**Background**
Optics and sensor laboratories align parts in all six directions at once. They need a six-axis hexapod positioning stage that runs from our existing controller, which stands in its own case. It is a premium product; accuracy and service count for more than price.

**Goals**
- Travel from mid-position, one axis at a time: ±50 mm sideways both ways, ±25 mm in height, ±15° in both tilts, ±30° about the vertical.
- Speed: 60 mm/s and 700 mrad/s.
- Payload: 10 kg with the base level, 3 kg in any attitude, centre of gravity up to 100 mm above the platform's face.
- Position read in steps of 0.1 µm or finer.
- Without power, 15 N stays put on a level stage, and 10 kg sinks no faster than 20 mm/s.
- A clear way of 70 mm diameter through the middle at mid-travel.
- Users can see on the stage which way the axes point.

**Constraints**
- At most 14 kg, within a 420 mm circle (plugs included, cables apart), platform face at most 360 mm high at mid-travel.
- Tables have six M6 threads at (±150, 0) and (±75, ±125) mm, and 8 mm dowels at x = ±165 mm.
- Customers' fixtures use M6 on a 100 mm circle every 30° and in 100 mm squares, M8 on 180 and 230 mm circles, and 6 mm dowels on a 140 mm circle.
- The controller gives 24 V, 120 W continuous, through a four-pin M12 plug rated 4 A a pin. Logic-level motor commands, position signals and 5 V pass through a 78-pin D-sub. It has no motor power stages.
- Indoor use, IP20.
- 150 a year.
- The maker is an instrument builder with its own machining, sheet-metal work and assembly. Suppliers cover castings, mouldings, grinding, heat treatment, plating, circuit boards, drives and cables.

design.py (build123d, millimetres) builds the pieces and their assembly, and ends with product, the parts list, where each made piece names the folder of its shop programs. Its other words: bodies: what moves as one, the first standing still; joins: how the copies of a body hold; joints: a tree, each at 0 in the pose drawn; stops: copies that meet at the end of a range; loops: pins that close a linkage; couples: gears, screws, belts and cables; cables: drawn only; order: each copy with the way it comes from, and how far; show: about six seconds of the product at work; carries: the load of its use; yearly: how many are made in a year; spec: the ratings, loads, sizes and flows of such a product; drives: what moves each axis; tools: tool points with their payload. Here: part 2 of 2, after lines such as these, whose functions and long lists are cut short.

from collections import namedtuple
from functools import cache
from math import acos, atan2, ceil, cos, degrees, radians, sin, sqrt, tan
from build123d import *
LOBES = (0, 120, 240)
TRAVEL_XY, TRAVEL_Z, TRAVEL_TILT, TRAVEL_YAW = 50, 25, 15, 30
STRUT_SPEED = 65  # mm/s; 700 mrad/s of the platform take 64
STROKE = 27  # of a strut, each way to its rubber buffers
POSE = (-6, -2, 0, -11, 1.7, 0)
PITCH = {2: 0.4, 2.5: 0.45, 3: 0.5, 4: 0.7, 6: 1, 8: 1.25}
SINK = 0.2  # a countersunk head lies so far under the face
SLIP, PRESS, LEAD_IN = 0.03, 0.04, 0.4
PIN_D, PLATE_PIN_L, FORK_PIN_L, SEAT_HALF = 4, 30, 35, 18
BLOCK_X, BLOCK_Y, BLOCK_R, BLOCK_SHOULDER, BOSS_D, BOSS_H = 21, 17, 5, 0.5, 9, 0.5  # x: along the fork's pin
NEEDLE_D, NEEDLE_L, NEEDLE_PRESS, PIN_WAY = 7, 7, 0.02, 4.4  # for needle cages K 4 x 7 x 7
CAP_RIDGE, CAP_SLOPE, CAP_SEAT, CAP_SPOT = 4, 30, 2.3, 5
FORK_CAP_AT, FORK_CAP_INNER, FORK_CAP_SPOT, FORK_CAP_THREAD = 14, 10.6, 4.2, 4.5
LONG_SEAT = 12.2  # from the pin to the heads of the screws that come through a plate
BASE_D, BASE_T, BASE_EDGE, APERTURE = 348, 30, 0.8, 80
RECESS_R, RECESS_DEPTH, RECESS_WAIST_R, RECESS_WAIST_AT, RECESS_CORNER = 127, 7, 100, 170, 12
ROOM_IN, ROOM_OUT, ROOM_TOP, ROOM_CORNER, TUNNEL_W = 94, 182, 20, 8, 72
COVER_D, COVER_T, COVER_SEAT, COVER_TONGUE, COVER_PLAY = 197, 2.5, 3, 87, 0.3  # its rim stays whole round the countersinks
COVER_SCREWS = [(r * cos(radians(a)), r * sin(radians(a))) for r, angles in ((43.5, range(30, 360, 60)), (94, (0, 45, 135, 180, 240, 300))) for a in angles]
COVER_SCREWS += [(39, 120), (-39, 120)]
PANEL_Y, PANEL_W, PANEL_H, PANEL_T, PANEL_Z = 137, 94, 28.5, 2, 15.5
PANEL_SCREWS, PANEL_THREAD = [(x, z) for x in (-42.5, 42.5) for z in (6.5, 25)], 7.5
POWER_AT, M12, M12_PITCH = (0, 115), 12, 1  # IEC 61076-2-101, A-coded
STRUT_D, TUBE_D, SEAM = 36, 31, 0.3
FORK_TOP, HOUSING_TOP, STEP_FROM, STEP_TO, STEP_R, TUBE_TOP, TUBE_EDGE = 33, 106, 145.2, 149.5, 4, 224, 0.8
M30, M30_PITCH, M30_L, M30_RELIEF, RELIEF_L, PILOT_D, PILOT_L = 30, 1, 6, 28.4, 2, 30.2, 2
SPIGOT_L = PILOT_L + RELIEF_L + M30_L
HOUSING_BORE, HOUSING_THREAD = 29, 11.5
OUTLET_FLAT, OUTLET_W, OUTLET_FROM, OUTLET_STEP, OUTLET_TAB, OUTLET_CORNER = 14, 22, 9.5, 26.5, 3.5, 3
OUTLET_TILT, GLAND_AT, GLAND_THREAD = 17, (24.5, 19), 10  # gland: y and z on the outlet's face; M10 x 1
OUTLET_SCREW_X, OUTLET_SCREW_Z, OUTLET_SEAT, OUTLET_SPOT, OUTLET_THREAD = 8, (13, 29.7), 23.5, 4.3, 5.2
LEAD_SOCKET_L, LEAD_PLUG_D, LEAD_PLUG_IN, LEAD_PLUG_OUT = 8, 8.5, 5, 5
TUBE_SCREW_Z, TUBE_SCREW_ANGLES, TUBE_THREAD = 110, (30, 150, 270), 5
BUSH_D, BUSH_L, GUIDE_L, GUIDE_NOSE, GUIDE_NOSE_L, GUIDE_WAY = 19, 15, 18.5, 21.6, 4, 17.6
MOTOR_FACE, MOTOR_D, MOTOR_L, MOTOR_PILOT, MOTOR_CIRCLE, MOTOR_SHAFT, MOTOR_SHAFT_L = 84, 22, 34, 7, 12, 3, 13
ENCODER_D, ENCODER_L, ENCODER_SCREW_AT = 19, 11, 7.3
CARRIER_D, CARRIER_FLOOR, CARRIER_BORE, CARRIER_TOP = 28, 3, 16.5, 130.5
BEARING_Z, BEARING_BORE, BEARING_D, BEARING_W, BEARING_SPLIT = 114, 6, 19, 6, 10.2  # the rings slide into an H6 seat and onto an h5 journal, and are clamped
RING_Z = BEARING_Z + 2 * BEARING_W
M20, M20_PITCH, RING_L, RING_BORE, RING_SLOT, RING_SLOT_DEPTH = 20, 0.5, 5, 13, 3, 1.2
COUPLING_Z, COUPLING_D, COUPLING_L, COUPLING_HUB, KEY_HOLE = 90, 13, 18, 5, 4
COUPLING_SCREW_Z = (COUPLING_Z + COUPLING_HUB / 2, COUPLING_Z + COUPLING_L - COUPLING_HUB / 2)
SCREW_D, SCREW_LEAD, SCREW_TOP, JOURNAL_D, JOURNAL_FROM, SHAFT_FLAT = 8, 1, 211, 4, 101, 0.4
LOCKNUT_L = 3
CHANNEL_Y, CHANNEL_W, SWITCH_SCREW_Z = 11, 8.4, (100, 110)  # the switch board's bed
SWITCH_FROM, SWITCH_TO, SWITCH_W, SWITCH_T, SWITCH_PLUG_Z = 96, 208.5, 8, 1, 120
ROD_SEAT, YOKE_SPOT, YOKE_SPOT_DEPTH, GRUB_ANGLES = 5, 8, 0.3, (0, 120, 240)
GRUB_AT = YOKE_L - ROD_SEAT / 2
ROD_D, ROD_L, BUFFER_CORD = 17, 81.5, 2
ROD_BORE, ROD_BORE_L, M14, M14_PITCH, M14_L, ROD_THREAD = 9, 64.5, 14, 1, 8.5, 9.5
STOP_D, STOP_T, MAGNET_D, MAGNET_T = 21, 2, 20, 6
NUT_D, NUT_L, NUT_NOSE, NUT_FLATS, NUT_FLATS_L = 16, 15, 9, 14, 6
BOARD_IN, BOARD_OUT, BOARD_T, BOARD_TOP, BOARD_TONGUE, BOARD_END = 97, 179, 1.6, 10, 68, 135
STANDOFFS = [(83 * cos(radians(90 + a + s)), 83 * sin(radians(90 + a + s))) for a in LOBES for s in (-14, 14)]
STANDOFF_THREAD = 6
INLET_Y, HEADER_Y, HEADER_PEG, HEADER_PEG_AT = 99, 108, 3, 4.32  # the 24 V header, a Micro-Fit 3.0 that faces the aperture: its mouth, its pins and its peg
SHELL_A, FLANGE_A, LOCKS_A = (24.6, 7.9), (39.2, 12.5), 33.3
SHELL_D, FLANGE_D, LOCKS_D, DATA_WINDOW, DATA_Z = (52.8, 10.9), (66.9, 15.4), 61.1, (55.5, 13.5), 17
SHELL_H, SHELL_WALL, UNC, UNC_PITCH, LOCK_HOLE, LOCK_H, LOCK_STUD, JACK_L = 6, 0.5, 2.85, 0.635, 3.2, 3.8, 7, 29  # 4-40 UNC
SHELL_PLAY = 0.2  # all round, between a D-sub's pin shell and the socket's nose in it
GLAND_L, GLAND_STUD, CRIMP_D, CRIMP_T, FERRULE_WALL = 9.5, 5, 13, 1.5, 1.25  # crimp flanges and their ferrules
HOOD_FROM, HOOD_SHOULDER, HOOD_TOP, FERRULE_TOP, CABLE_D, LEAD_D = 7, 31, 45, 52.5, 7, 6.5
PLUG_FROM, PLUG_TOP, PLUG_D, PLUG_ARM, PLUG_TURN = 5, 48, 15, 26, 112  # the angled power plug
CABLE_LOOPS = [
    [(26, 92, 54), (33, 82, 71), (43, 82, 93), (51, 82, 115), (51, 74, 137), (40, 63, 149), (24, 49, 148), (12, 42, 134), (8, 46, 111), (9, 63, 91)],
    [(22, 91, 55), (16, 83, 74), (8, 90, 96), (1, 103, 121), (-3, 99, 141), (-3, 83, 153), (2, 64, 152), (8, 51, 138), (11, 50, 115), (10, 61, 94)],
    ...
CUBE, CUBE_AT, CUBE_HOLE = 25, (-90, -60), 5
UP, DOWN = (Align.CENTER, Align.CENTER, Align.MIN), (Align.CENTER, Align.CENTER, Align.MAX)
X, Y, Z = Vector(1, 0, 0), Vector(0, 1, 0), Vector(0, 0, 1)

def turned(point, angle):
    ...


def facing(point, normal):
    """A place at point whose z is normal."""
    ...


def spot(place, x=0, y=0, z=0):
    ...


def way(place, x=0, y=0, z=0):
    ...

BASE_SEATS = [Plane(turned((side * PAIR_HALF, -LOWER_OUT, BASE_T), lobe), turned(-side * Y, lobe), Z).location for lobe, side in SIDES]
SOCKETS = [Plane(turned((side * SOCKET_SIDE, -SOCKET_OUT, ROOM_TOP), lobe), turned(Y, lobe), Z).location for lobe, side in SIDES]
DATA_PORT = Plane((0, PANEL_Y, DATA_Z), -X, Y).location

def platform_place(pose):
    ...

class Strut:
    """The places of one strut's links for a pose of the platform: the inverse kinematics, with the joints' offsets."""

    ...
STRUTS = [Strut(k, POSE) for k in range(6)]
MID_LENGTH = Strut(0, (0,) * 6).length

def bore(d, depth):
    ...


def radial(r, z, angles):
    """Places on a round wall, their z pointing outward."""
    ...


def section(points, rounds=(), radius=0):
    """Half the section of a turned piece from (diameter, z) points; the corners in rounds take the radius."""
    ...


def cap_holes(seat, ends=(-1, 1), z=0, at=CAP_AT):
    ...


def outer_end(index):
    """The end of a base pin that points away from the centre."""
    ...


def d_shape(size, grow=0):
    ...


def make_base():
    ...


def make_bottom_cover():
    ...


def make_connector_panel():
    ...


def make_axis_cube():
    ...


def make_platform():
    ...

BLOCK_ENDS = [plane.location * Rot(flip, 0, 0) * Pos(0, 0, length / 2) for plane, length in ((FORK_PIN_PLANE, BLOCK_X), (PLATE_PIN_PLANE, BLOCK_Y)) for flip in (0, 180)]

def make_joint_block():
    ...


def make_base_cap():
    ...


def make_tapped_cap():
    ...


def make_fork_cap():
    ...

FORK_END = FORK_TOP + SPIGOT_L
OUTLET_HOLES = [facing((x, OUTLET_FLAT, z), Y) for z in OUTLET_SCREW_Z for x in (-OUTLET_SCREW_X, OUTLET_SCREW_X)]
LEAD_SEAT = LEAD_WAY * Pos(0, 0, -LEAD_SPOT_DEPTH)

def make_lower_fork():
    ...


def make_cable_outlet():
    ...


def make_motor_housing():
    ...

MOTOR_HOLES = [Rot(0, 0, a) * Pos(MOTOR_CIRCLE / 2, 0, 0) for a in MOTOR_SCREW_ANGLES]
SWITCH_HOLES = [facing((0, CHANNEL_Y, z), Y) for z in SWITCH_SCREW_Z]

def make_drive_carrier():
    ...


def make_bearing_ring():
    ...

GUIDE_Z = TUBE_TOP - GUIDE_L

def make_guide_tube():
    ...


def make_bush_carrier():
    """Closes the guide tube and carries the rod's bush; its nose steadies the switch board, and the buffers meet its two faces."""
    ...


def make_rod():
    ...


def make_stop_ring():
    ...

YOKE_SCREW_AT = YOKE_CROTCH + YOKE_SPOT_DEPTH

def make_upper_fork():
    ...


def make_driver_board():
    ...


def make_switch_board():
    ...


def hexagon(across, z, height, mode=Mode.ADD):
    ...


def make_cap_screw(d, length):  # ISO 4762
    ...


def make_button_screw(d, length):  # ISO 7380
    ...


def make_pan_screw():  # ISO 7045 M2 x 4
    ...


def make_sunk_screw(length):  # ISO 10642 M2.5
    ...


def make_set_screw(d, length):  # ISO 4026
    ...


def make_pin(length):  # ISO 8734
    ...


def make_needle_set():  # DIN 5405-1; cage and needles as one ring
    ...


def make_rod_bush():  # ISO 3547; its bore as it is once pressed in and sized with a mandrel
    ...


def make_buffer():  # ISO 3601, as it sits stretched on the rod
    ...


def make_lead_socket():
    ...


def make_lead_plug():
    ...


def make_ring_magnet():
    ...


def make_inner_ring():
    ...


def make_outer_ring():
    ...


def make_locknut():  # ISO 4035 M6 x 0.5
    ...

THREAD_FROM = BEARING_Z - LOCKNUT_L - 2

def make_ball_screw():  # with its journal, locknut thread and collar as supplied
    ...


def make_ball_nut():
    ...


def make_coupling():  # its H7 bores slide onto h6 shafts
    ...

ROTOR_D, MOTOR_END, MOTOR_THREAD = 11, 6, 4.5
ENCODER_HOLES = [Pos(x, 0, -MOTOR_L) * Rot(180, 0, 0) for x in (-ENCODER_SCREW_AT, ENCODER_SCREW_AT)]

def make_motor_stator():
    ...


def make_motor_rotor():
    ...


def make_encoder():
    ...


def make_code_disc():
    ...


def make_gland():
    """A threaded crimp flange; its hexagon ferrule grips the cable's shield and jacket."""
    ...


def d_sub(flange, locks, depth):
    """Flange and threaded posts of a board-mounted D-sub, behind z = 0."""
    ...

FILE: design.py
def make_strut_socket():
    nose, height = d_shape(SHELL_A), ROOM_TOP - BOARD_TOP
    with BuildPart() as socket:
        Box(SHELL_A[0] + 2, 10, height, align=DOWN)
        d_sub(FLANGE_A, LOCKS_A, height)
        extrude(nose, SHELL_H)
    return socket.part


def make_data_connector():
    shell, hollow = d_shape(SHELL_D, SHELL_WALL), d_shape(SHELL_D)
    with BuildPart() as connector:
        Box(SHELL_D[0] + 2, 2 * (DATA_Z - BOARD_TOP), 13.5, align=DOWN)
        d_sub(FLANGE_D, LOCKS_D, 8)
        extrude(shell, SHELL_H)
        extrude(hollow, SHELL_H, mode=Mode.SUBTRACT)
    return connector.part


def hood(width, thick, locks, start, cable):
    """A die-cast D-sub hood with sloping shoulders, a ferrule and the ways for its two jack screws."""
    half, neck = width / 2, 8
    with BuildSketch(Plane.XZ) as side:
        Polygon((-half, start), (half, start), (half, HOOD_SHOULDER), (neck, HOOD_TOP - 2), (neck, HOOD_TOP), (-neck, HOOD_TOP), (-neck, HOOD_TOP - 2), (-half, HOOD_SHOULDER), align=None)
    extrude(side.sketch, thick / 2, both=True)
    with Locations(*[Pos(0, s * thick / 2, start + 9) for s in (-1, 1)]):
        Box(width - 12, 1, 10, mode=Mode.SUBTRACT)
    with Locations(*[facing((x, s * thick / 2, HOOD_SHOULDER - 1), s * Y) for s in (-1, 1) for x in (9 - half, half - 9)]):
        bore(4.5, 1.5)
    with Locations((0, 0, HOOD_TOP)):
        Cylinder(CRIMP_D / 2, CRIMP_T, align=UP)
    hexagon(cable + 2 * FERRULE_WALL, HOOD_TOP, FERRULE_TOP - HOOD_TOP)
    with GridLocations(locks, 0, 2, 1):
        Cylinder(LOCK_HOLE / 2, HOOD_TOP, align=UP, mode=Mode.SUBTRACT)
        with Locations((0, 0, start - 3 + JACK_L)):
            Cylinder(2.6, HOOD_TOP, align=UP, mode=Mode.SUBTRACT)


def make_strut_plug():
    shell, hollow = d_shape(SHELL_A, SHELL_PLAY + SHELL_WALL), d_shape(SHELL_A, SHELL_PLAY)
    with BuildPart() as plug:
        hood(40, 14.5, LOCKS_A, HOOD_FROM, CABLE_D)
        extrude(Pos(0, 0, HOOD_FROM) * shell, 0.5 - HOOD_FROM)
        extrude(hollow, SHELL_H, mode=Mode.SUBTRACT)
    return plug.part


def make_data_plug():
    nose = d_shape(SHELL_D, -SHELL_PLAY)
    with BuildPart() as plug:
        hood(70, 18, LOCKS_D, SHELL_H, LEAD_D + 2.5)
        extrude(Pos(0, 0, SHELL_H) * nose, 0.5 - SHELL_H)
    return plug.part


def make_screw_lock():
    with BuildPart() as lock:
        hexagon(4.75, 0, LOCK_H)
        Cylinder(UNC / 2, LOCK_STUD, align=DOWN)
        with Locations((0, 0, LOCK_H)):
            bore(UNC, LOCK_H - 0.3)
    return lock.part


def make_jack_screw():
    with BuildPart() as screw:
        Cylinder(UNC / 2, JACK_L, align=DOWN)
        Cylinder(2.3, 11, align=UP)
        with Locations((0, 0, 11)):
            Box(5, 0.8, 1.2, align=DOWN, mode=Mode.SUBTRACT)
    return screw.part


STANDOFF_L = ROOM_TOP - BOARD_TOP


def make_standoff():
    with BuildPart() as standoff:
        hexagon(5.5, 0, STANDOFF_L)
        Cylinder(1.5, STANDOFF_THREAD - 1, align=DOWN)
        with Locations((0, 0, STANDOFF_L)):
            bore(3, 7)
    return standoff.part


POWER_H, POWER_STUD = 12.5, 9


def make_power_socket():
    with BuildPart() as socket:
        Cylinder(M12 / 2, POWER_STUD, align=DOWN)
        hexagon(15, 0, 3)
        Cylinder(M12 / 2, POWER_H, align=UP)
        with Locations((0, 0, POWER_H)):
            bore(8.4, 8)
            with PolarLocations(2.5, 4, 45):
                with Locations((0, 0, -2)):
                    Cylinder(0.5, 6, align=DOWN)
    return socket.part


def make_power_plug():
    upright = section([(M12, PLUG_FROM), (PLUG_D, PLUG_FROM), (PLUG_D, 18), (PLUG_D - 2, 18), (PLUG_D - 2, 19), (PLUG_D, 19), (PLUG_D, PLUG_TOP), (0, PLUG_TOP), (0, POWER_H), (M12, POWER_H)])
    with BuildPart() as plug:
        revolve(upright, Axis.Z)
        with Locations(Pos(0, 0, PLUG_TOP - 4) * Rot(0, 90, 0)):
            with Locations((0, 0, -PLUG_D / 2 - 0.5)):
                Cylinder(PLUG_D / 2 + 0.5, PLUG_D + 5, align=UP)
            Cone(PLUG_D / 2 - 0.5, LEAD_D / 2 + 1.5, PLUG_ARM, align=UP)
    return plug.part


# ================================================================ assembly
TOP = platform_place(POSE)
HALF_TURNS = (Location(), Rot(0, 0, 180))
BLOCKS = [s.lower_block for s in STRUTS] + [s.upper_block for s in STRUTS]
FORKS = [s.body for s in STRUTS] + [s.yoke for s in STRUTS]
SEATS = [s.base_seat for s in STRUTS] + [s.top_seat for s in STRUTS]
OUTER_CAPS = [place * HALF_TURNS[outer_end(k) < 0] for k, place in enumerate(BASE_SEATS)]
TAPPED_CAPS = [place * HALF_TURNS[1] for place in OUTER_CAPS] + [s.top_seat * turn for s in STRUTS for turn in HALF_TURNS]
FORK_CAPS = [place * Rot(180, 0, 0) * turn for place in FORKS for turn in HALF_TURNS]
MOTORS = [s.carrier * Pos(0, 0, MOTOR_FACE) for s in STRUTS]
BEARINGS = [s.carrier * Pos(0, 0, BEARING_Z + k * BEARING_W) for s in STRUTS for k in range(2)]
SWITCH_BOARDS = [s.carrier * Plane((0, CHANNEL_Y, 0), -X, Y).location for s in STRUTS]
LOCKS = [place * Pos(x / 2, 0, BASE_T - RECESS_DEPTH - ROOM_TOP) for place in SOCKETS for x in (-LOCKS_A, LOCKS_A)] + [DATA_PORT * Pos(x / 2, 0, PANEL_T) for x in (-LOCKS_D, LOCKS_D)]
POWER_PLUG = Pos(*POWER_AT, BASE_T) * Rot(0, 0, PLUG_TURN)
COUPLING_SCREWS = [place for d, z in zip((MOTOR_SHAFT, JOURNAL_D), COUPLING_SCREW_Z) for place in radial(d / 2 - SHAFT_FLAT + 4, z, [270])]
FLIP, ALONG_X = Rot(180, 0, 0), Rot(0, 90, 0)

if __name__ == "__main__":
    block, needles, plate_pin, fork_pin = make_joint_block(), make_needle_set(), make_pin(PLATE_PIN_L), make_pin(FORK_PIN_L)
    base_cap, tapped_cap, fork_cap, cap_screw, long_screw = make_base_cap(), make_tapped_cap(), make_fork_cap(), make_cap_screw(2.5, 8), make_cap_screw(2.5, 16)
    lower_fork, outlet, gland, housing, tube = make_lower_fork(), make_cable_outlet(), make_gland(), make_motor_housing(), make_guide_tube()
    carrier, ring, guide, bush, switch_board = make_drive_carrier(), make_bearing_ring(), make_bush_carrier(), make_rod_bush(), make_switch_board()
    stator, rotor, encoder, disc, coupling = make_motor_stator(), make_motor_rotor(), make_encoder(), make_code_disc(), make_coupling()
    ball_screw, ball_nut, inner_ring, outer_ring, locknut = make_ball_screw(), make_ball_nut(), make_inner_ring(), make_outer_ring(), make_locknut()
    rod, stop_ring, magnet, upper_fork, buffer = make_rod(), make_stop_ring(), make_ring_magnet(), make_upper_fork(), make_buffer()
    lead_socket, lead_plug = make_lead_socket(), make_lead_plug()
    m2x6, m2x8, m2x14, pan_screw, tube_screw = make_cap_screw(2, 6), make_cap_screw(2, 8), make_cap_screw(2, 14), make_pan_screw(), make_sunk_screw(6)
    hub_screw, grub, rod_screw, cover_screw = make_set_screw(3, 4), make_set_screw(2, 3), make_button_screw(4, 12), make_sunk_screw(6)
    socket, plug, lock, jack, standoff = make_strut_socket(), make_strut_plug(), make_screw_lock(), make_jack_screw(), make_standoff()
    board_screw, panel_screw = make_button_screw(3, 6), make_button_screw(3, 8)
    assembly = Compound(children=[
        Location() * make_base(),  # Base-1
        TOP * make_platform(),  # Platform-1
        Pos(0, 0, COVER_SEAT - COVER_T) * make_bottom_cover(),  # Bottom cover-1
        *[facing((x, y, COVER_SEAT - COVER_T + SINK), -Z) * cover_screw for x, y in COVER_SCREWS],  # Cover screw
        DATA_PORT * make_connector_panel(),  # Connector panel-1
        *[facing((x, PANEL_Y + PANEL_T, z), Y) * panel_screw for x, z in PANEL_SCREWS],  # Panel screw
        Pos(0, 0, BOARD_TOP - BOARD_T) * make_driver_board(),  # Driver board-1
        *[facing((x, y, ROOM_TOP), -Z) * standoff for x, y in STANDOFFS],  # Standoff
        *[facing((x, y, BOARD_TOP - BOARD_T), -Z) * board_screw for x, y in STANDOFFS],  # Board screw
        *[place * socket for place in SOCKETS],  # Strut socket
        *[place * plug for place in SOCKETS],  # Strut plug
        DATA_PORT * make_data_connector(),  # Data connector-1
        DATA_PORT * make_data_plug(),  # Data plug-1
        *[place * lock for place in LOCKS],  # Screw lock
        *[place * Pos(0, 0, 1 + JACK_L) * jack for place in LOCKS],  # Jack screw
        Pos(*POWER_AT, BASE_T) * make_power_socket(),  # Power socket-1
        POWER_PLUG * make_power_plug(),  # Power plug-1
        Pos(*CUBE_AT, BASE_T) * make_axis_cube(),  # Axis cube-1
        *[place * block for place in BLOCKS],  # Joint block
        *[place * end * needles for place in BLOCKS for end in BLOCK_ENDS],  # Needle set
        *[place * ALONG_X * plate_pin for place in SEATS],  # Plate pin
        *[place * ALONG_X * fork_pin for place in FORKS],  # Fork pin
        *[place * base_cap for place in OUTER_CAPS],  # Base cap
        *[hole * cap_screw for place in OUTER_CAPS for hole in cap_holes(place, [1], CAP_SEAT)],  # Base cap screw
        *[place * tapped_cap for place in TAPPED_CAPS],  # Tapped cap
        *[hole * FLIP * long_screw for place in TAPPED_CAPS for hole in cap_holes(place, [1], -LONG_SEAT)],  # Long cap screw
        *[place * fork_cap for place in FORK_CAPS],  # Fork cap
        *[hole * m2x6 for place in FORK_CAPS for hole in cap_holes(place, [1], CAP_SEAT, FORK_CAP_AT)],  # Fork cap screw
        *[s.body * lower_fork for s in STRUTS],  # Lower fork
        *[s.body * LEAD_SEAT * lead_socket for s in STRUTS],  # Lead socket
        *[s.body * LEAD_SEAT * lead_plug for s in STRUTS],  # Lead plug
        *[s.body * outlet for s in STRUTS],  # Cable outlet
        *[s.body * hole * Pos(0, 0, OUTLET_SEAT - OUTLET_FLAT) * m2x14 for s in STRUTS for hole in OUTLET_HOLES[:2]],  # Outlet screw
        *[s.body * hole * Pos(0, 0, OUTLET_TAB) * m2x8 for s in STRUTS for hole in OUTLET_HOLES[2:]],  # Tab screw
        *[s.gland * gland for s in STRUTS],  # Cable gland
        *[s.body * housing for s in STRUTS],  # Motor housing
        *[s.carrier * carrier for s in STRUTS],  # Drive carrier
        *[place * stator for place in MOTORS],  # Motor stator
        *[place * rotor for place in MOTORS],  # Motor rotor
        *[place * hole * Pos(0, 0, CARRIER_FLOOR) * m2x6 for place in MOTORS for hole in MOTOR_HOLES],  # Motor screw
        *[place * Pos(0, 0, -MOTOR_L) * encoder for place in MOTORS],  # Encoder
        *[place * Pos(0, 0, -MOTOR_L) * disc for place in MOTORS],  # Code disc
        *[place * hole * Pos(0, 0, ENCODER_L) * m2x14 for place in MOTORS for hole in ENCODER_HOLES],  # Encoder screw
        *[s.carrier * Pos(0, 0, COUPLING_Z) * coupling for s in STRUTS],  # Coupling
        *[s.carrier * place * hub_screw for s in STRUTS for place in COUPLING_SCREWS],  # Hub screw
        *[s.carrier * ball_screw for s in STRUTS],  # Ball screw
        *[s.rod * Pos(0, 0, -STOP_T) * ball_nut for s in STRUTS],  # Ball nut
        *[place * inner_ring for place in BEARINGS],  # Thrust bearing inner
        *[place * outer_ring for place in BEARINGS],  # Thrust bearing outer
        *[s.carrier * Pos(0, 0, BEARING_Z - LOCKNUT_L) * locknut for s in STRUTS],  # Locknut
        *[s.carrier * Pos(0, 0, RING_Z) * ring for s in STRUTS],  # Bearing ring
        *[place * switch_board for place in SWITCH_BOARDS],  # Switch board
        *[s.carrier * hole * Pos(0, 0, SWITCH_T) * pan_screw for s in STRUTS for hole in SWITCH_HOLES],  # Switch screw
        *[s.carrier * tube for s in STRUTS],  # Guide tube
        *[s.carrier * place * tube_screw for s in STRUTS for place in radial(STRUT_D / 2 - SINK, TUBE_SCREW_Z, TUBE_SCREW_ANGLES)],  # Tube screw
        *[s.carrier * Pos(0, 0, GUIDE_Z) * guide for s in STRUTS],  # Bush carrier
        *[s.carrier * Pos(0, 0, TUBE_TOP - BUSH_L) * bush for s in STRUTS],  # Rod bush
        *[s.rod * rod for s in STRUTS],  # Rod
        *[s.rod * Pos(0, 0, -STOP_T) * stop_ring for s in STRUTS],  # Stop ring
        *[s.rod * Pos(0, 0, -STOP_T) * magnet for s in STRUTS],  # Ring magnet
        *[s.rod * Pos(0, 0, z) * buffer for s in STRUTS for z in (BUFFER_CORD / 2, ROD_L - ROD_SEAT - BUFFER_CORD / 2)],  # Buffer
        *[s.yoke * upper_fork for s in STRUTS],  # Upper fork
        *[s.yoke * Pos(0, 0, YOKE_SCREW_AT) * FLIP * rod_screw for s in STRUTS],  # Rod screw
        *[s.yoke * place * grub for s in STRUTS for place in radial((ROD_D - SLIP) / 2 + 3, GRUB_AT, GRUB_ANGLES)],  # Collar screw
    ])


# ================================================================ product
def named(piece, n, each=1):
    """The copies of a piece that belong to the n-th of its sets."""
    return [f"{piece}-{(n - 1) * each + k + 1}" for k in range(each)]


def every(piece, count):
    return named(piece, 1, count)


def of_strut(n, *pieces):
    return [copy for piece in pieces for copy in (named(piece, n) if isinstance(piece, str) else named(piece[0], n, piece[1]))]


def thread(male, d, pitch, start, end):
    return {"male": male, "d": d, "pitch": pitch, "from": list(start), "to": list(end)}


def axial(male, d, pitch, z0, z1):
    return thread(male, d, pitch, (0, 0, z0), (0, 0, z1))


def holes(places, d, pitch, depth):
    return [thread(False, d, pitch, place.position, spot(place, z=-depth)) for place in places]


def made(piece, material, finish, **more):
    return {piece: {"folder": piece.lower().replace(" ", "_"), "material": material, "finish": finish, **more}}


def bought(piece, name, finish="stainless steel", grams=None, **more):
    return {piece: {"bought": name, "finish": finish, **({"grams": grams} if grams else {}), **more}}


ALLOY, SHEET, STEEL, STAINLESS = "aluminium 6061-T6", "aluminium 5052-H32", "free-cutting steel 11SMnPb30", "stainless steel 303"
RACE_STEEL, CAP_STEEL = "bearing steel 100Cr6", "stainless steel 420"
NICKEL = "satin nickel"
MOTOR = "brushless motor 22 x 34 with Hall sensors and 10k NTC thermistor, 24 V 0.9 A, 18 mN m, 4.8 ohm"
ENCODER = "optical incremental encoder 5 V, 6800 lines and index, line driver"
BALL_SCREW = "ground ball screw 8 x 1, preloaded nut with spanner flats and M14 x 1 nose"
BEARING = "angular contact ball bearing 726, 6 x 19 x 6"
LEAD_CONNECTOR = "miniature round in-line connector, keyed and latched, 24 poles, 3 A a contact"
pieces = {
    **made("Base", ALLOY, NICKEL), **made("Platform", ALLOY, NICKEL), **made("Bottom cover", SHEET, NICKEL), **made("Connector panel", SHEET, NICKEL),
    **made("Lower fork", STEEL, NICKEL, threads=[axial(True, M30, M30_PITCH, FORK_END, FORK_END - M30_L)]),
    **made("Cable outlet", ALLOY, NICKEL),
    **made("Motor housing", ALLOY, NICKEL, threads=[axial(False, M30, M30_PITCH, end + s * (PILOT_L + 1), end + s * HOUSING_THREAD) for end, s in ((FORK_TOP, 1), (HOUSING_TOP, -1))]),
    **made("Drive carrier", ALLOY, "aluminium", threads=[axial(True, M30, M30_PITCH, HOUSING_TOP - SPIGOT_L, HOUSING_TOP - SPIGOT_L + M30_L), axial(False, M20, M20_PITCH, CARRIER_TOP, RING_Z + 0.5)]),
    **made("Bearing ring", STAINLESS, "stainless steel", threads=[axial(True, M20, M20_PITCH, 0, RING_L)]),
    **made("Guide tube", ALLOY, NICKEL), **made("Bush carrier", ALLOY, NICKEL), **made("Upper fork", STEEL, NICKEL),
    **made("Rod", STAINLESS, "polished stainless steel"), **made("Stop ring", STAINLESS, "stainless steel"),
    **made("Joint block", RACE_STEEL, "nickel"),
    **made("Base cap", CAP_STEEL, "stainless steel"), **made("Tapped cap", CAP_STEEL, "stainless steel"), **made("Fork cap", CAP_STEEL, "stainless steel"),
    **made("Driver board", "FR4", "green"), **made("Switch board", "FR4", "green"), **made("Axis cube", "acetal (POM)", "#1c5596 plastic"),
    **bought("Motor stator", MOTOR, "stainless steel", 55, threads=holes(MOTOR_HOLES + ENCODER_HOLES, 2, PITCH[2], MOTOR_THREAD)), **bought("Motor rotor", MOTOR, "steel", 17),
    **bought("Encoder", ENCODER, "black plastic", 9), **bought("Code disc", ENCODER, "aluminium", 1),
    **bought("Ball screw", BALL_SCREW, "steel", 37, threads=[axial(True, BEARING_BORE, 0.5, THREAD_FROM, BEARING_Z + 1)]),
    **bought("Ball nut", BALL_SCREW, "steel", 24, threads=[axial(True, M14, M14_PITCH, NUT_NOSE, 0)]),
    **bought("Thrust bearing inner", BEARING, "steel", 2.5), **bought("Thrust bearing outer", BEARING, "steel", 5.5),
    **bought("Coupling", "bellows coupling 13 x 18, bores 3 and 4, 0.4 N m", "stainless steel", 8,
             threads=[hole for d, z in zip((MOTOR_SHAFT, JOURNAL_D), COUPLING_SCREW_Z) for hole in holes(radial(COUPLING_D / 2, z - COUPLING_Z, [270]), 3, PITCH[3], (COUPLING_D - d) / 2)]),
    **bought("Locknut", "ISO4035 M6x0.5"),
    **bought("Needle set", "needle roller and cage assembly K 4 x 7 x 7, sorted by size", "steel", 0.5),
    **bought("Plate pin", "hardened ground dowel pin ISO 8734 4 x 30", "steel", 2.9), **bought("Fork pin", "hardened ground dowel pin ISO 8734 4 x 35", "steel", 3.4),
    **bought("Rod bush", "PTFE-lined plain bush 17 x 19 x 15", "dark grey plastic", 6), **bought("Buffer", "O-ring 16 x 2, NBR 70, as end buffer", "black rubber", 0.2, material="rubber NBR"),
    **bought("Ring magnet", "NdFeB ring magnet 20 x 16 x 6, radially magnetised, north pole outside, for Hall sensors", "nickel", 5),
    **bought("Lead socket", LEAD_CONNECTOR, "black plastic", 1.5), **bought("Lead plug", LEAD_CONNECTOR, "black plastic", 1.5),
    **bought("Cable gland", "crimp gland M10 x 1, flange and ferrule for 7 mm shielded cable", "nickel", 5, threads=[axial(True, GLAND_THREAD, 1, 0, -GLAND_STUD)]),
    **bought("Strut socket", "HD D-sub 26 socket, raised, for circuit board, 3 A a contact", "nickel", 11, threads=holes([Pos(x / 2, 0, 0) for x in (-LOCKS_A, LOCKS_A)], UNC, UNC_PITCH, LOCK_STUD - 1)),
    **bought("Strut plug", "HD D-sub 26 plug in die-cast hood, 3 A a contact", "nickel", 62),
    **bought("Data connector", "HD D-sub 78 pin connector, angled, for circuit board", "nickel", 32, threads=holes([Pos(x / 2, 0, 0) for x in (-LOCKS_D, LOCKS_D)], UNC, UNC_PITCH, LOCK_STUD - 1)),
    **bought("Data plug", "HD D-sub 78 cable plug in die-cast hood, to the controller", "nickel", 110),
    **bought("Screw lock", "D-sub screw lock 4-40 UNC", "nickel", 0.8, threads=[axial(True, UNC, UNC_PITCH, 0, -LOCK_STUD), axial(False, UNC, UNC_PITCH, LOCK_H, 0.3)]),
    **bought("Jack screw", "D-sub jack screw 4-40 UNC x 29", "nickel", 2.8, threads=[axial(True, UNC, UNC_PITCH, 6 - JACK_L, -JACK_L)]),
    **bought("Power socket", "M12 panel connector, 4 pins, 4 A a pin, 24 V supply inlet, with leads and a keyed two-pole plug", "nickel", 17, threads=[axial(True, M12, M12_PITCH, 0, -POWER_STUD), axial(True, M12, M12_PITCH, POWER_H, 4)]),
    **bought("Power plug", "M12 angled cable plug, 4 poles, 24 V 7 A supply from the controller", "grey plastic", 28, threads=[axial(False, M12, M12_PITCH, PLUG_FROM, POWER_H)]),
    **bought("Standoff", "hexagon standoff M3 x 10, male and female", "nickel", 2, threads=[axial(True, 3, PITCH[3], 0, 1 - STANDOFF_THREAD), axial(False, 3, PITCH[3], STANDOFF_L, STANDOFF_L - 7)]),
    **bought("Base cap screw", "ISO4762 M2.5x8"), **bought("Fork cap screw", "ISO4762 M2x6"), **bought("Long cap screw", "ISO4762 M2.5x16"),
    **bought("Outlet screw", "ISO4762 M2x14"), **bought("Encoder screw", "ISO4762 M2x14"), **bought("Tab screw", "ISO4762 M2x8"), **bought("Motor screw", "ISO4762 M2x6"),
    **bought("Tube screw", "ISO10642 M2.5x6"), **bought("Cover screw", "ISO10642 M2.5x6"), **bought("Switch screw", "ISO7045 M2x4"),
    **bought("Rod screw", "ISO7380 M4x12"), **bought("Panel screw", "ISO7380 M3x8"), **bought("Board screw", "ISO7380 M3x6"),
    **bought("Hub screw", "ISO4026 M3x4"), **bought("Collar screw", "ISO4026 M2x3"),
}


def fork_clamp(n):
    return of_strut(n, "Fork pin", ("Fork cap", 2), ("Fork cap screw", 4))


def top_caps(n):
    return named("Tapped cap", n + 3, 2)


bodies = {"base": ["Base-1"], "platform": ["Platform-1"]}
joints, loops, couples, joins, stops, drives = [], [], [], [], [], []
joins += [["Axis cube-1", "Base-1", "rests"], ["Data connector-1", "Driver board-1", "solder"]]

for s in STRUTS:
    n, m = s.n, s.n + 6
    strut, screw, rod_link, lower, upper = (f"{name} {n}" for name in ("strut", "spindle", "rod", "lower block", "upper block"))
    bodies["platform"] += [f"Plate pin-{m}", *top_caps(n), *named("Long cap screw", n + 3, 4)]
    bodies[lower], bodies[upper] = (of_strut(k, "Joint block", ("Needle set", 4)) for k in (n, m))
    bodies[strut] = fork_clamp(n) + of_strut(n, "Lower fork", "Lead socket", "Lead plug", "Cable outlet", ("Outlet screw", 2), ("Tab screw", 2), "Cable gland", "Motor housing", "Drive carrier", "Motor stator", ("Motor screw", 3), "Encoder",
                                             ("Encoder screw", 2), ("Thrust bearing outer", 2), "Bearing ring", "Switch board", ("Switch screw", 2), "Guide tube", ("Tube screw", 3), "Bush carrier", "Rod bush")
    bodies[screw] = of_strut(n, "Ball screw", ("Thrust bearing inner", 2), "Locknut", "Coupling", ("Hub screw", 2), "Motor rotor", "Code disc")
    bodies[rod_link] = fork_clamp(m) + of_strut(n, "Rod", "Ball nut", "Stop ring", "Ring magnet", ("Buffer", 2), "Upper fork", "Rod screw", ("Collar screw", 3))
    ends = [round(MID_LENGTH + sense * STROKE - s.length, 2) for sense in (-1, 1)]
    joints += [
        # The cardan pins don't turn all round: they follow the struts and have no stops of their own; forks and outlets clear the plates with the struts at their buffers in any combination
        {"name": f"base pin {n}", "type": "hinge", "on": "base", "moves": lower, "at": s.base_seat.position, "axis": way(s.base_seat, x=1)},
        {"name": f"lower pin {n}", "type": "hinge", "on": lower, "moves": strut, "at": s.body.position, "axis": way(s.body, x=1)},
        # The rod isn't keyed: its nut's turn on the screw is the strut's freedom to twist. The 27 degrees that it twists are 0.08 of stroke, which the couple leaves out
        {"name": strut, "type": "turn-slide", "on": strut, "moves": rod_link, "at": spot(s.body, z=TUBE_TOP - BUSH_L / 2), "axis": s.along, "range": {"slide": ends}},
        {"name": screw, "type": "hinge", "on": strut, "moves": screw, "at": spot(s.body, z=BEARING_Z + BEARING_W), "axis": s.along},
        {"name": f"upper pin {n}", "type": "hinge", "on": rod_link, "moves": upper, "at": s.yoke.position, "axis": way(s.yoke, x=1)},
    ]
    pin = {"at": s.top_seat.position, "axis": way(s.top_seat, x=1)}
    if n == 1:
        joints.append({"name": "platform pin 1", "type": "hinge", "on": upper, "moves": "platform", **pin})
    else:
        loops += [{"between": [upper, "platform"], **pin, "at": spot(s.top_seat, x=end * (BLOCK_Y - NEEDLE_L) / 2)} for end in (-1, 1)]  # one at each needle set
    couples.append({"follows": screw, "drive": f"{strut}.slide", "ratio": -360 / SCREW_LEAD, "between": of_strut(n, "Ball screw", "Ball nut"), "unit": True})
    # A buffer takes an unbraked spindle at full speed, 60 mJ, in 0.7 and with 250 N; the nut stays 0.8 off the bearing ring
    stops += [{"joint": f"{strut}.slide", "at": at, "between": [buffer, f"Bush carrier-{n}"]} for at, buffer in zip(ends[::-1], named("Buffer", n, 2))]
    joins += [[buffer, f"Rod-{n}", "press"] for buffer in named("Buffer", n, 2)]
    # 18 mN m rated and 45 mN m peak through a 1 mm lead at 85 %; full speed is 3900 rpm
    drives.append({"joint": f"{strut}.slide", "by": of_strut(n, "Motor stator", "Motor rotor"), "rated": 95, "peak": 240, "speed": STRUT_SPEED, "brake": False})
    # The needles are sorted oversize and roll under preload between pin and block; each set is drawn tight in the block and free on its pin
    joins += [[needle, f"Joint block-{k}", "press"] for k in (n, m) for needle in named("Needle set", k, 4)]
    # The caps' screws are tightened to 0.2 N m (M2) and 0.4 N m (M2.5)
    joins += [[f"Fork pin-{k}", cap, "clamp"] for k in (n, m) for cap in named("Fork cap", k, 2)]
    joins += [[f"Plate pin-{n}", cap, "clamp"] for cap in of_strut(n, "Base cap", "Tapped cap")] + [[f"Plate pin-{m}", "Platform-1", "clamp"]]
    joins += [[*of_strut(n, a, b), how] for a, b, how in (("Bush carrier", "Guide tube", "glue"), ("Rod bush", "Bush carrier", "press"), ("Ring magnet", "Ball nut", "glue"), ("Code disc", "Motor rotor", "glue"))]
    joins.append([f"Strut socket-{n}", "Driver board-1", "solder"])
    # Every thread of a strut or joint is set with medium threadlocker; only those that turn or carry the thrust are listed, as glue
    joins += [[*of_strut(n, a, b), "glue"] for a, b in (("Locknut", "Ball screw"), ("Bearing ring", "Drive carrier"), ("Ball nut", "Rod"), ("Drive carrier", "Motor housing"), ("Lower fork", "Motor housing"))]


# ---- Order of assembly
# Rod and nut are tightened to 5 N m by face spanner and flats; both M30 threads to 15 N m, by the carrier's spanner holes and the fork's cheeks, with the housing in a split clamp.
# The bearing ring is tightened by its slots from the side, with the nut run up.
# The three leads are plugged in before the housing goes on. Their common plug hangs on the axis while the fork turns, and is then drawn out of the fork's hole and mated with the cable's socket.
# A jig holds each strut, and then the platform, until their caps are tight. One arm holds a cap on its pin and against the block while the other drives its two screws.
# A straight ball-ended key, leant 20 degrees outward, reaches the base caps' screws.
def put(copies, direction, travel):
    return {"put": [copies] if isinstance(copies, str) else copies, "from": direction, "travel": travel}


def first(copies):
    return {"put": [copies] if isinstance(copies, str) else copies}


def each_along(copies, places, travel):
    return [put(copy, way(place, z=1), travel) for copy, place in zip(copies, places)]


def cardan(k):
    """A block with its needles and pins."""
    place = BLOCKS[k - 1]
    return {"group": f"cardan {k}", "steps": [first(f"Joint block-{k}"), *each_along(named("Needle set", k, 4), [place * end for end in BLOCK_ENDS], 10),
                                              put(f"Fork pin-{k}", way(place, x=1), 35), put(f"Plate pin-{k}", way(place, y=1), 30)]}


def into_fork(k):
    out = way(FORKS[k - 1], z=-1)
    return [cardan(k), put(f"@cardan {k}", out, 25), put(named("Fork cap", k, 2), out, 20), put(named("Fork cap screw", k, 4), out, 20)]


def strut_steps(s):
    n, up, down, own = s.n, s.along, -s.along, lambda *names: of_strut(s.n, *names)
    back, side = way(s.carrier, y=-1), way(s.body, y=1)
    bearing = lambda k: [f"Thrust bearing {ring}-{2 * n - k}" for ring in ("inner", "outer")]
    spindle = [first(own("Ball screw", "Ball nut")), put(own("Bearing ring"), down, 35), put(bearing(0), down, 30), put(bearing(1), down, 25), put(own("Locknut"), down, 20),
               put(own("Coupling"), down, 15), put(f"Hub screw-{2 * n}", back, 12)]
    guide = [first(own("Bush carrier")), put(own("Rod bush"), up, 25), put(own("Guide tube"), up, 125)]
    outlet = [first(own("Cable outlet")), put(own("Cable gland"), way(s.gland, z=1), 12)]
    return [
        first(own("Drive carrier")), put(own("Motor stator", "Motor rotor"), down, 20), put(own(("Motor screw", 3)), up, 55),
        put(own("Encoder", "Code disc"), down, 15), put(own(("Encoder screw", 2)), down, 20),
        {"group": f"spindle {n}", "steps": spindle}, put(f"@spindle {n}", up, 50), put(f"Hub screw-{2 * n - 1}", back, 20),
        put(own("Ring magnet"), up, 70), put(own("Stop ring"), up, 70), put(own("Rod"), up, 70), put(f"Buffer-{2 * n - 1}", up, 85),
        put(own("Switch board"), -back, 15), put(own(("Switch screw", 2)), -back, 12), put(own("Motor housing"), down, 80), put(own("Lower fork"), down, 20),
        {"group": f"guide {n}", "steps": guide}, put(f"@guide {n}", up, 185), *each_along(own(("Tube screw", 3)), [s.carrier * p for p in radial(0, 0, TUBE_SCREW_ANGLES)], 12),
        put(f"Buffer-{2 * n}", up, 10), put(own("Upper fork"), up, 15), put(own("Rod screw"), up, 35), *each_along(own(("Collar screw", 3)), [s.yoke * p for p in radial(0, 0, GRUB_ANGLES)], 12),
        *into_fork(n), *into_fork(n + 6),
        put(own("Lead socket", "Lead plug"), side, 20), {"group": f"outlet {n}", "steps": outlet}, put(f"@outlet {n}", side, 15), put(own(("Outlet screw", 2), ("Tab screw", 2)), side, 20),
    ]


electronics = [first("Driver board-1"), put(every("Strut socket", 6), Z, 15), put("Data connector-1", Z, 20)]
wired_base = [
    first("Base-1"), put("Power socket-1", Z, 20), put(every("Standoff", 6), -Z, 30),
    {"group": "electronics", "steps": electronics}, put("@electronics", -Z, 35), put(every("Board screw", 6), -Z, 20), put(every("Screw lock", 12), Z, 20),
    put("Connector panel-1", Y, 25), put(every("Panel screw", 4), Y, 25), put(named("Screw lock", 7, 2), Y, 25),
    put("Bottom cover-1", -Z, 15), put(every("Cover screw", len(COVER_SCREWS)), -Z, 15),
]
order = list(wired_base)
for s in STRUTS:
    outward = turned(-Y, s.lobe)
    order += [{"group": f"strut {s.n}", "steps": strut_steps(s)}, {"put": [f"@strut {s.n}"], "path": [Z * 25, outward * 150]},
              {"put": [f"Tapped cap-{s.n}"], "path": [outward * -14, Z * -2.5, outward * -30, Z * 40]}, put(named("Long cap screw", s.n, 2), -Z, 40),
              {"put": [f"Base cap-{s.n}"], "path": [Z * 3, outward * 30]}, {"put": named("Base cap screw", s.n, 2), "path": [Z * 10.5, outward * 30]}]
order.append(put("Platform-1", way(TOP, z=1), 40))
for k, cap in enumerate(TAPPED_CAPS[6:], 7):
    order += [put(f"Tapped cap-{k}", way(cap, x=1), 30), put(named("Long cap screw", k, 2), way(TOP, z=1), 30)]
for k, lobe in enumerate(LOBES):
    order += [{"put": named(piece, k + 1, each), "path": [Z * 150, turned(-Y, lobe) * 200]} for piece, each in (("Strut plug", 2), ("Jack screw", 4))]
order += [put("Data plug-1", Y, 20), put(named("Jack screw", 7, 2), Y, 40), put("Power plug-1", Z, 15), put("Axis cube-1", Z, 10)]


# ---- Electrics
# +24 V: from the controller, which limits it to 7 A, through its stop relay, the M12 inlet (pins 3 and 4; ground on 1 and 2) and a keyed plug (8.5 A) to the driver board, and there through a 2 A fuse to each driver.
#   At rated force and full speed the six draw 3.5 A; the robot is rated 5 A. Each of the inlet's two leads is soldered across both pins of its pole, so a pin carries 2.5 A of its 4 A.
# +5 V: 1.5 A from the controller by the data connector, so that encoders and switches stay alive when the stop input cuts the 24 V.
# Motor n (0.9 A rated, 2.3 A peak), its Hall sensors and its thermistor: driver n (2.8 A) on the driver board, strut socket n, strut cable n, lead connector, motor lead.
# Encoder n (5 V, 60 mA; A, B and index): encoder lead, lead connector, strut cable n, strut socket n, data connector.
# Reference and limit switches of strut n (5 V, 30 mA): switch board, switch lead, lead connector, strut cable n, strut socket n, data connector.
#   The reference is on over the outer half of the stroke, so it tells the way home; zero is the first index past its edge. At a limit switch the driver brakes by itself, and drives only back.
# No holding brakes and no fan. The stop button is the controller's. Without 24 V or enable a relay shorts each motor, and the full load sinks onto the buffers at 12 mm/s at most.
# The user's earth strap goes to the M4 hole in the base, and the cables' shields carry it on to the struts.
# A strut's cable, with hood, gland, outlet and lead socket, comes off as one harness. Inside, three leads with a spare turn end in keyed plugs; each is drawn as one thin cable
def strut_cables(s):
    body, inward, rear = f"strut {s.n}", way(s.gland, z=-1), MOTOR_FACE - MOTOR_L
    loop = [["base", spot(Rot(0, 0, s.lobe), s.side * x, -out, z)] for x, out, z in CABLE_LOOPS[s.n - 1]]
    sheathed = [[body, spot(s.gland, z=GLAND_L), -inward], *loop, ["base", spot(SOCKETS[s.n - 1], z=FERRULE_TOP), -Z]]
    seat, into = s.body * LEAD_SEAT, way(s.body, y=-1)

    def lead(d, colour, r, points):
        start = spot(seat, z=-LEAD_SOCKET_L - LEAD_PLUG_OUT) + way(s.body, x=r - 5)
        spare = [spot(s.body * Rot(0, 0, angle), r, 0, z) for angle, z in ((290, 20), (0, 25), (90, 26.5), (180, 28))]
        onward = [spot(s.carrier, *p) for p in points]
        return {"d": d, "finish": f"{colour} plastic", "through": [[body, start, into], *[[body, p] for p in spare + onward[:-1]], [body, onward[-1], s.along]]}

    return [
        {"d": CABLE_D, "finish": "#ddd8b4 plastic", "through": sheathed},
        {"d": 4, "finish": "grey plastic", "through": [[body, spot(s.gland, z=-GLAND_STUD), inward], [body, spot(seat, z=1), into]]},
        lead(1.2, "grey", 3.5, [(0, 0, 31), (0, 0, rear - ENCODER_L - 3)]),
        lead(1.2, "red", 5, [(0, -3, 30.5), (0, -7, 34), (0, -11, 40), (0, -12, 47), (0, -12.3, rear + 3.5)]),
        lead(1, "grey", 6.5, [(0, 3, 30.5), (0, 7, 34), (0, 11, 40), (0, 12.3, 49), (1, 12.6, 70), (3, 12.8, 92), (3, 12.8, 104), (3, 12.9, 112), (0, 12.9, SWITCH_PLUG_Z)]),
    ]


def inlet_lead(side, colour):
    """It lies in a loop over the board, long enough to be plugged in with the board 35 below its place."""
    loop = [(12, 117, 16), (26, 112, 15), (28, 99, 15), (20, 88, 14), (8, 86, 13)]
    return {"d": 1.8, "finish": f"{colour} plastic", "through": [["base", [2 * side, POWER_AT[1], BASE_T - POWER_STUD], -Z], *[["base", [side * x, y, z]] for x, y, z in loop], ["base", [1.5 * side, INLET_Y, BOARD_TOP + 2.2], Y]]}


cables = [cable for s in STRUTS for cable in strut_cables(s)] + [
    inlet_lead(1, "red"), inlet_lead(-1, "black"),
    {"d": LEAD_D, "finish": "black rubber", "through": [["base", spot(POWER_PLUG, PLUG_ARM, 0, PLUG_TOP - 4), way(POWER_PLUG, x=1)], ["base", [-42, 192, 92]], ["base", [-125, 215, 92]], ["base", [-215, 200, 55]], ["base", [-300, 170, 4], -X]]},
    {"d": LEAD_D + 2.5, "finish": "black rubber", "through": [["base", spot(DATA_PORT, z=FERRULE_TOP), Y], ["base", [-18, 228, 42]], ["base", [-70, 240, 76]], ["base", [-140, 232, 78]], ["base", [-220, 214, 44]], ["base", [-300, 184, 5], -X]]},
]


def move(start, end):
    """From one pose of the platform to the next, in the time that the busiest strut needs."""
    old, new = ([Strut(k, pose).length for k in range(6)] for pose in (start, end))
    seconds = ceil(10 * max(abs(b - a) for a, b in zip(old, new)) / STRUT_SPEED) / 10
    return {"move": {f"strut {s.n}.slide": round(length - s.length, 2) for s, length in zip(STRUTS, new)}, "seconds": seconds}


def only(axis, value):
    return tuple(value * (k == axis) for k in range(6))


# Each of the six axes through its travel: z, x, y, both tilts and yaw
TRAVELS = ((2, TRAVEL_Z), (0, TRAVEL_XY), (1, TRAVEL_XY), (3, TRAVEL_TILT), (4, TRAVEL_TILT), (5, TRAVEL_YAW))
POSES = [POSE, *[only(axis, sense * travel) for axis, travel in TRAVELS for sense in (1, -1)], POSE]
show = [move(start, end) for start, end in zip(POSES, POSES[1:])]

product = {
    "name": "Six-axis hexapod positioning stage",
    "yearly": 150,
    "pieces": pieces,
    "bodies": bodies,
    "joins": joins,
    "joints": joints,
    "loops": loops,
    "couples": couples,
    "stops": stops,
    "drives": drives,
    "tools": [{"on": "Platform-1", "at": TOP.position, "payload_kg": 10}],  # with the base level; 3 kg any way up, bolted down by six M6 screws; 15 N without power
    "carries": [{"on": ["Platform-1"], "newtons": 98}],
    "cables": cables,
    "order": order,
    "show": show,
    "spec": {"grams": 12000, "size": [BASE_D, None, None], "volts": 24, "watts": 120, "ip": 20, "mates": [["Platform-1", "PCD 100"]]},
}
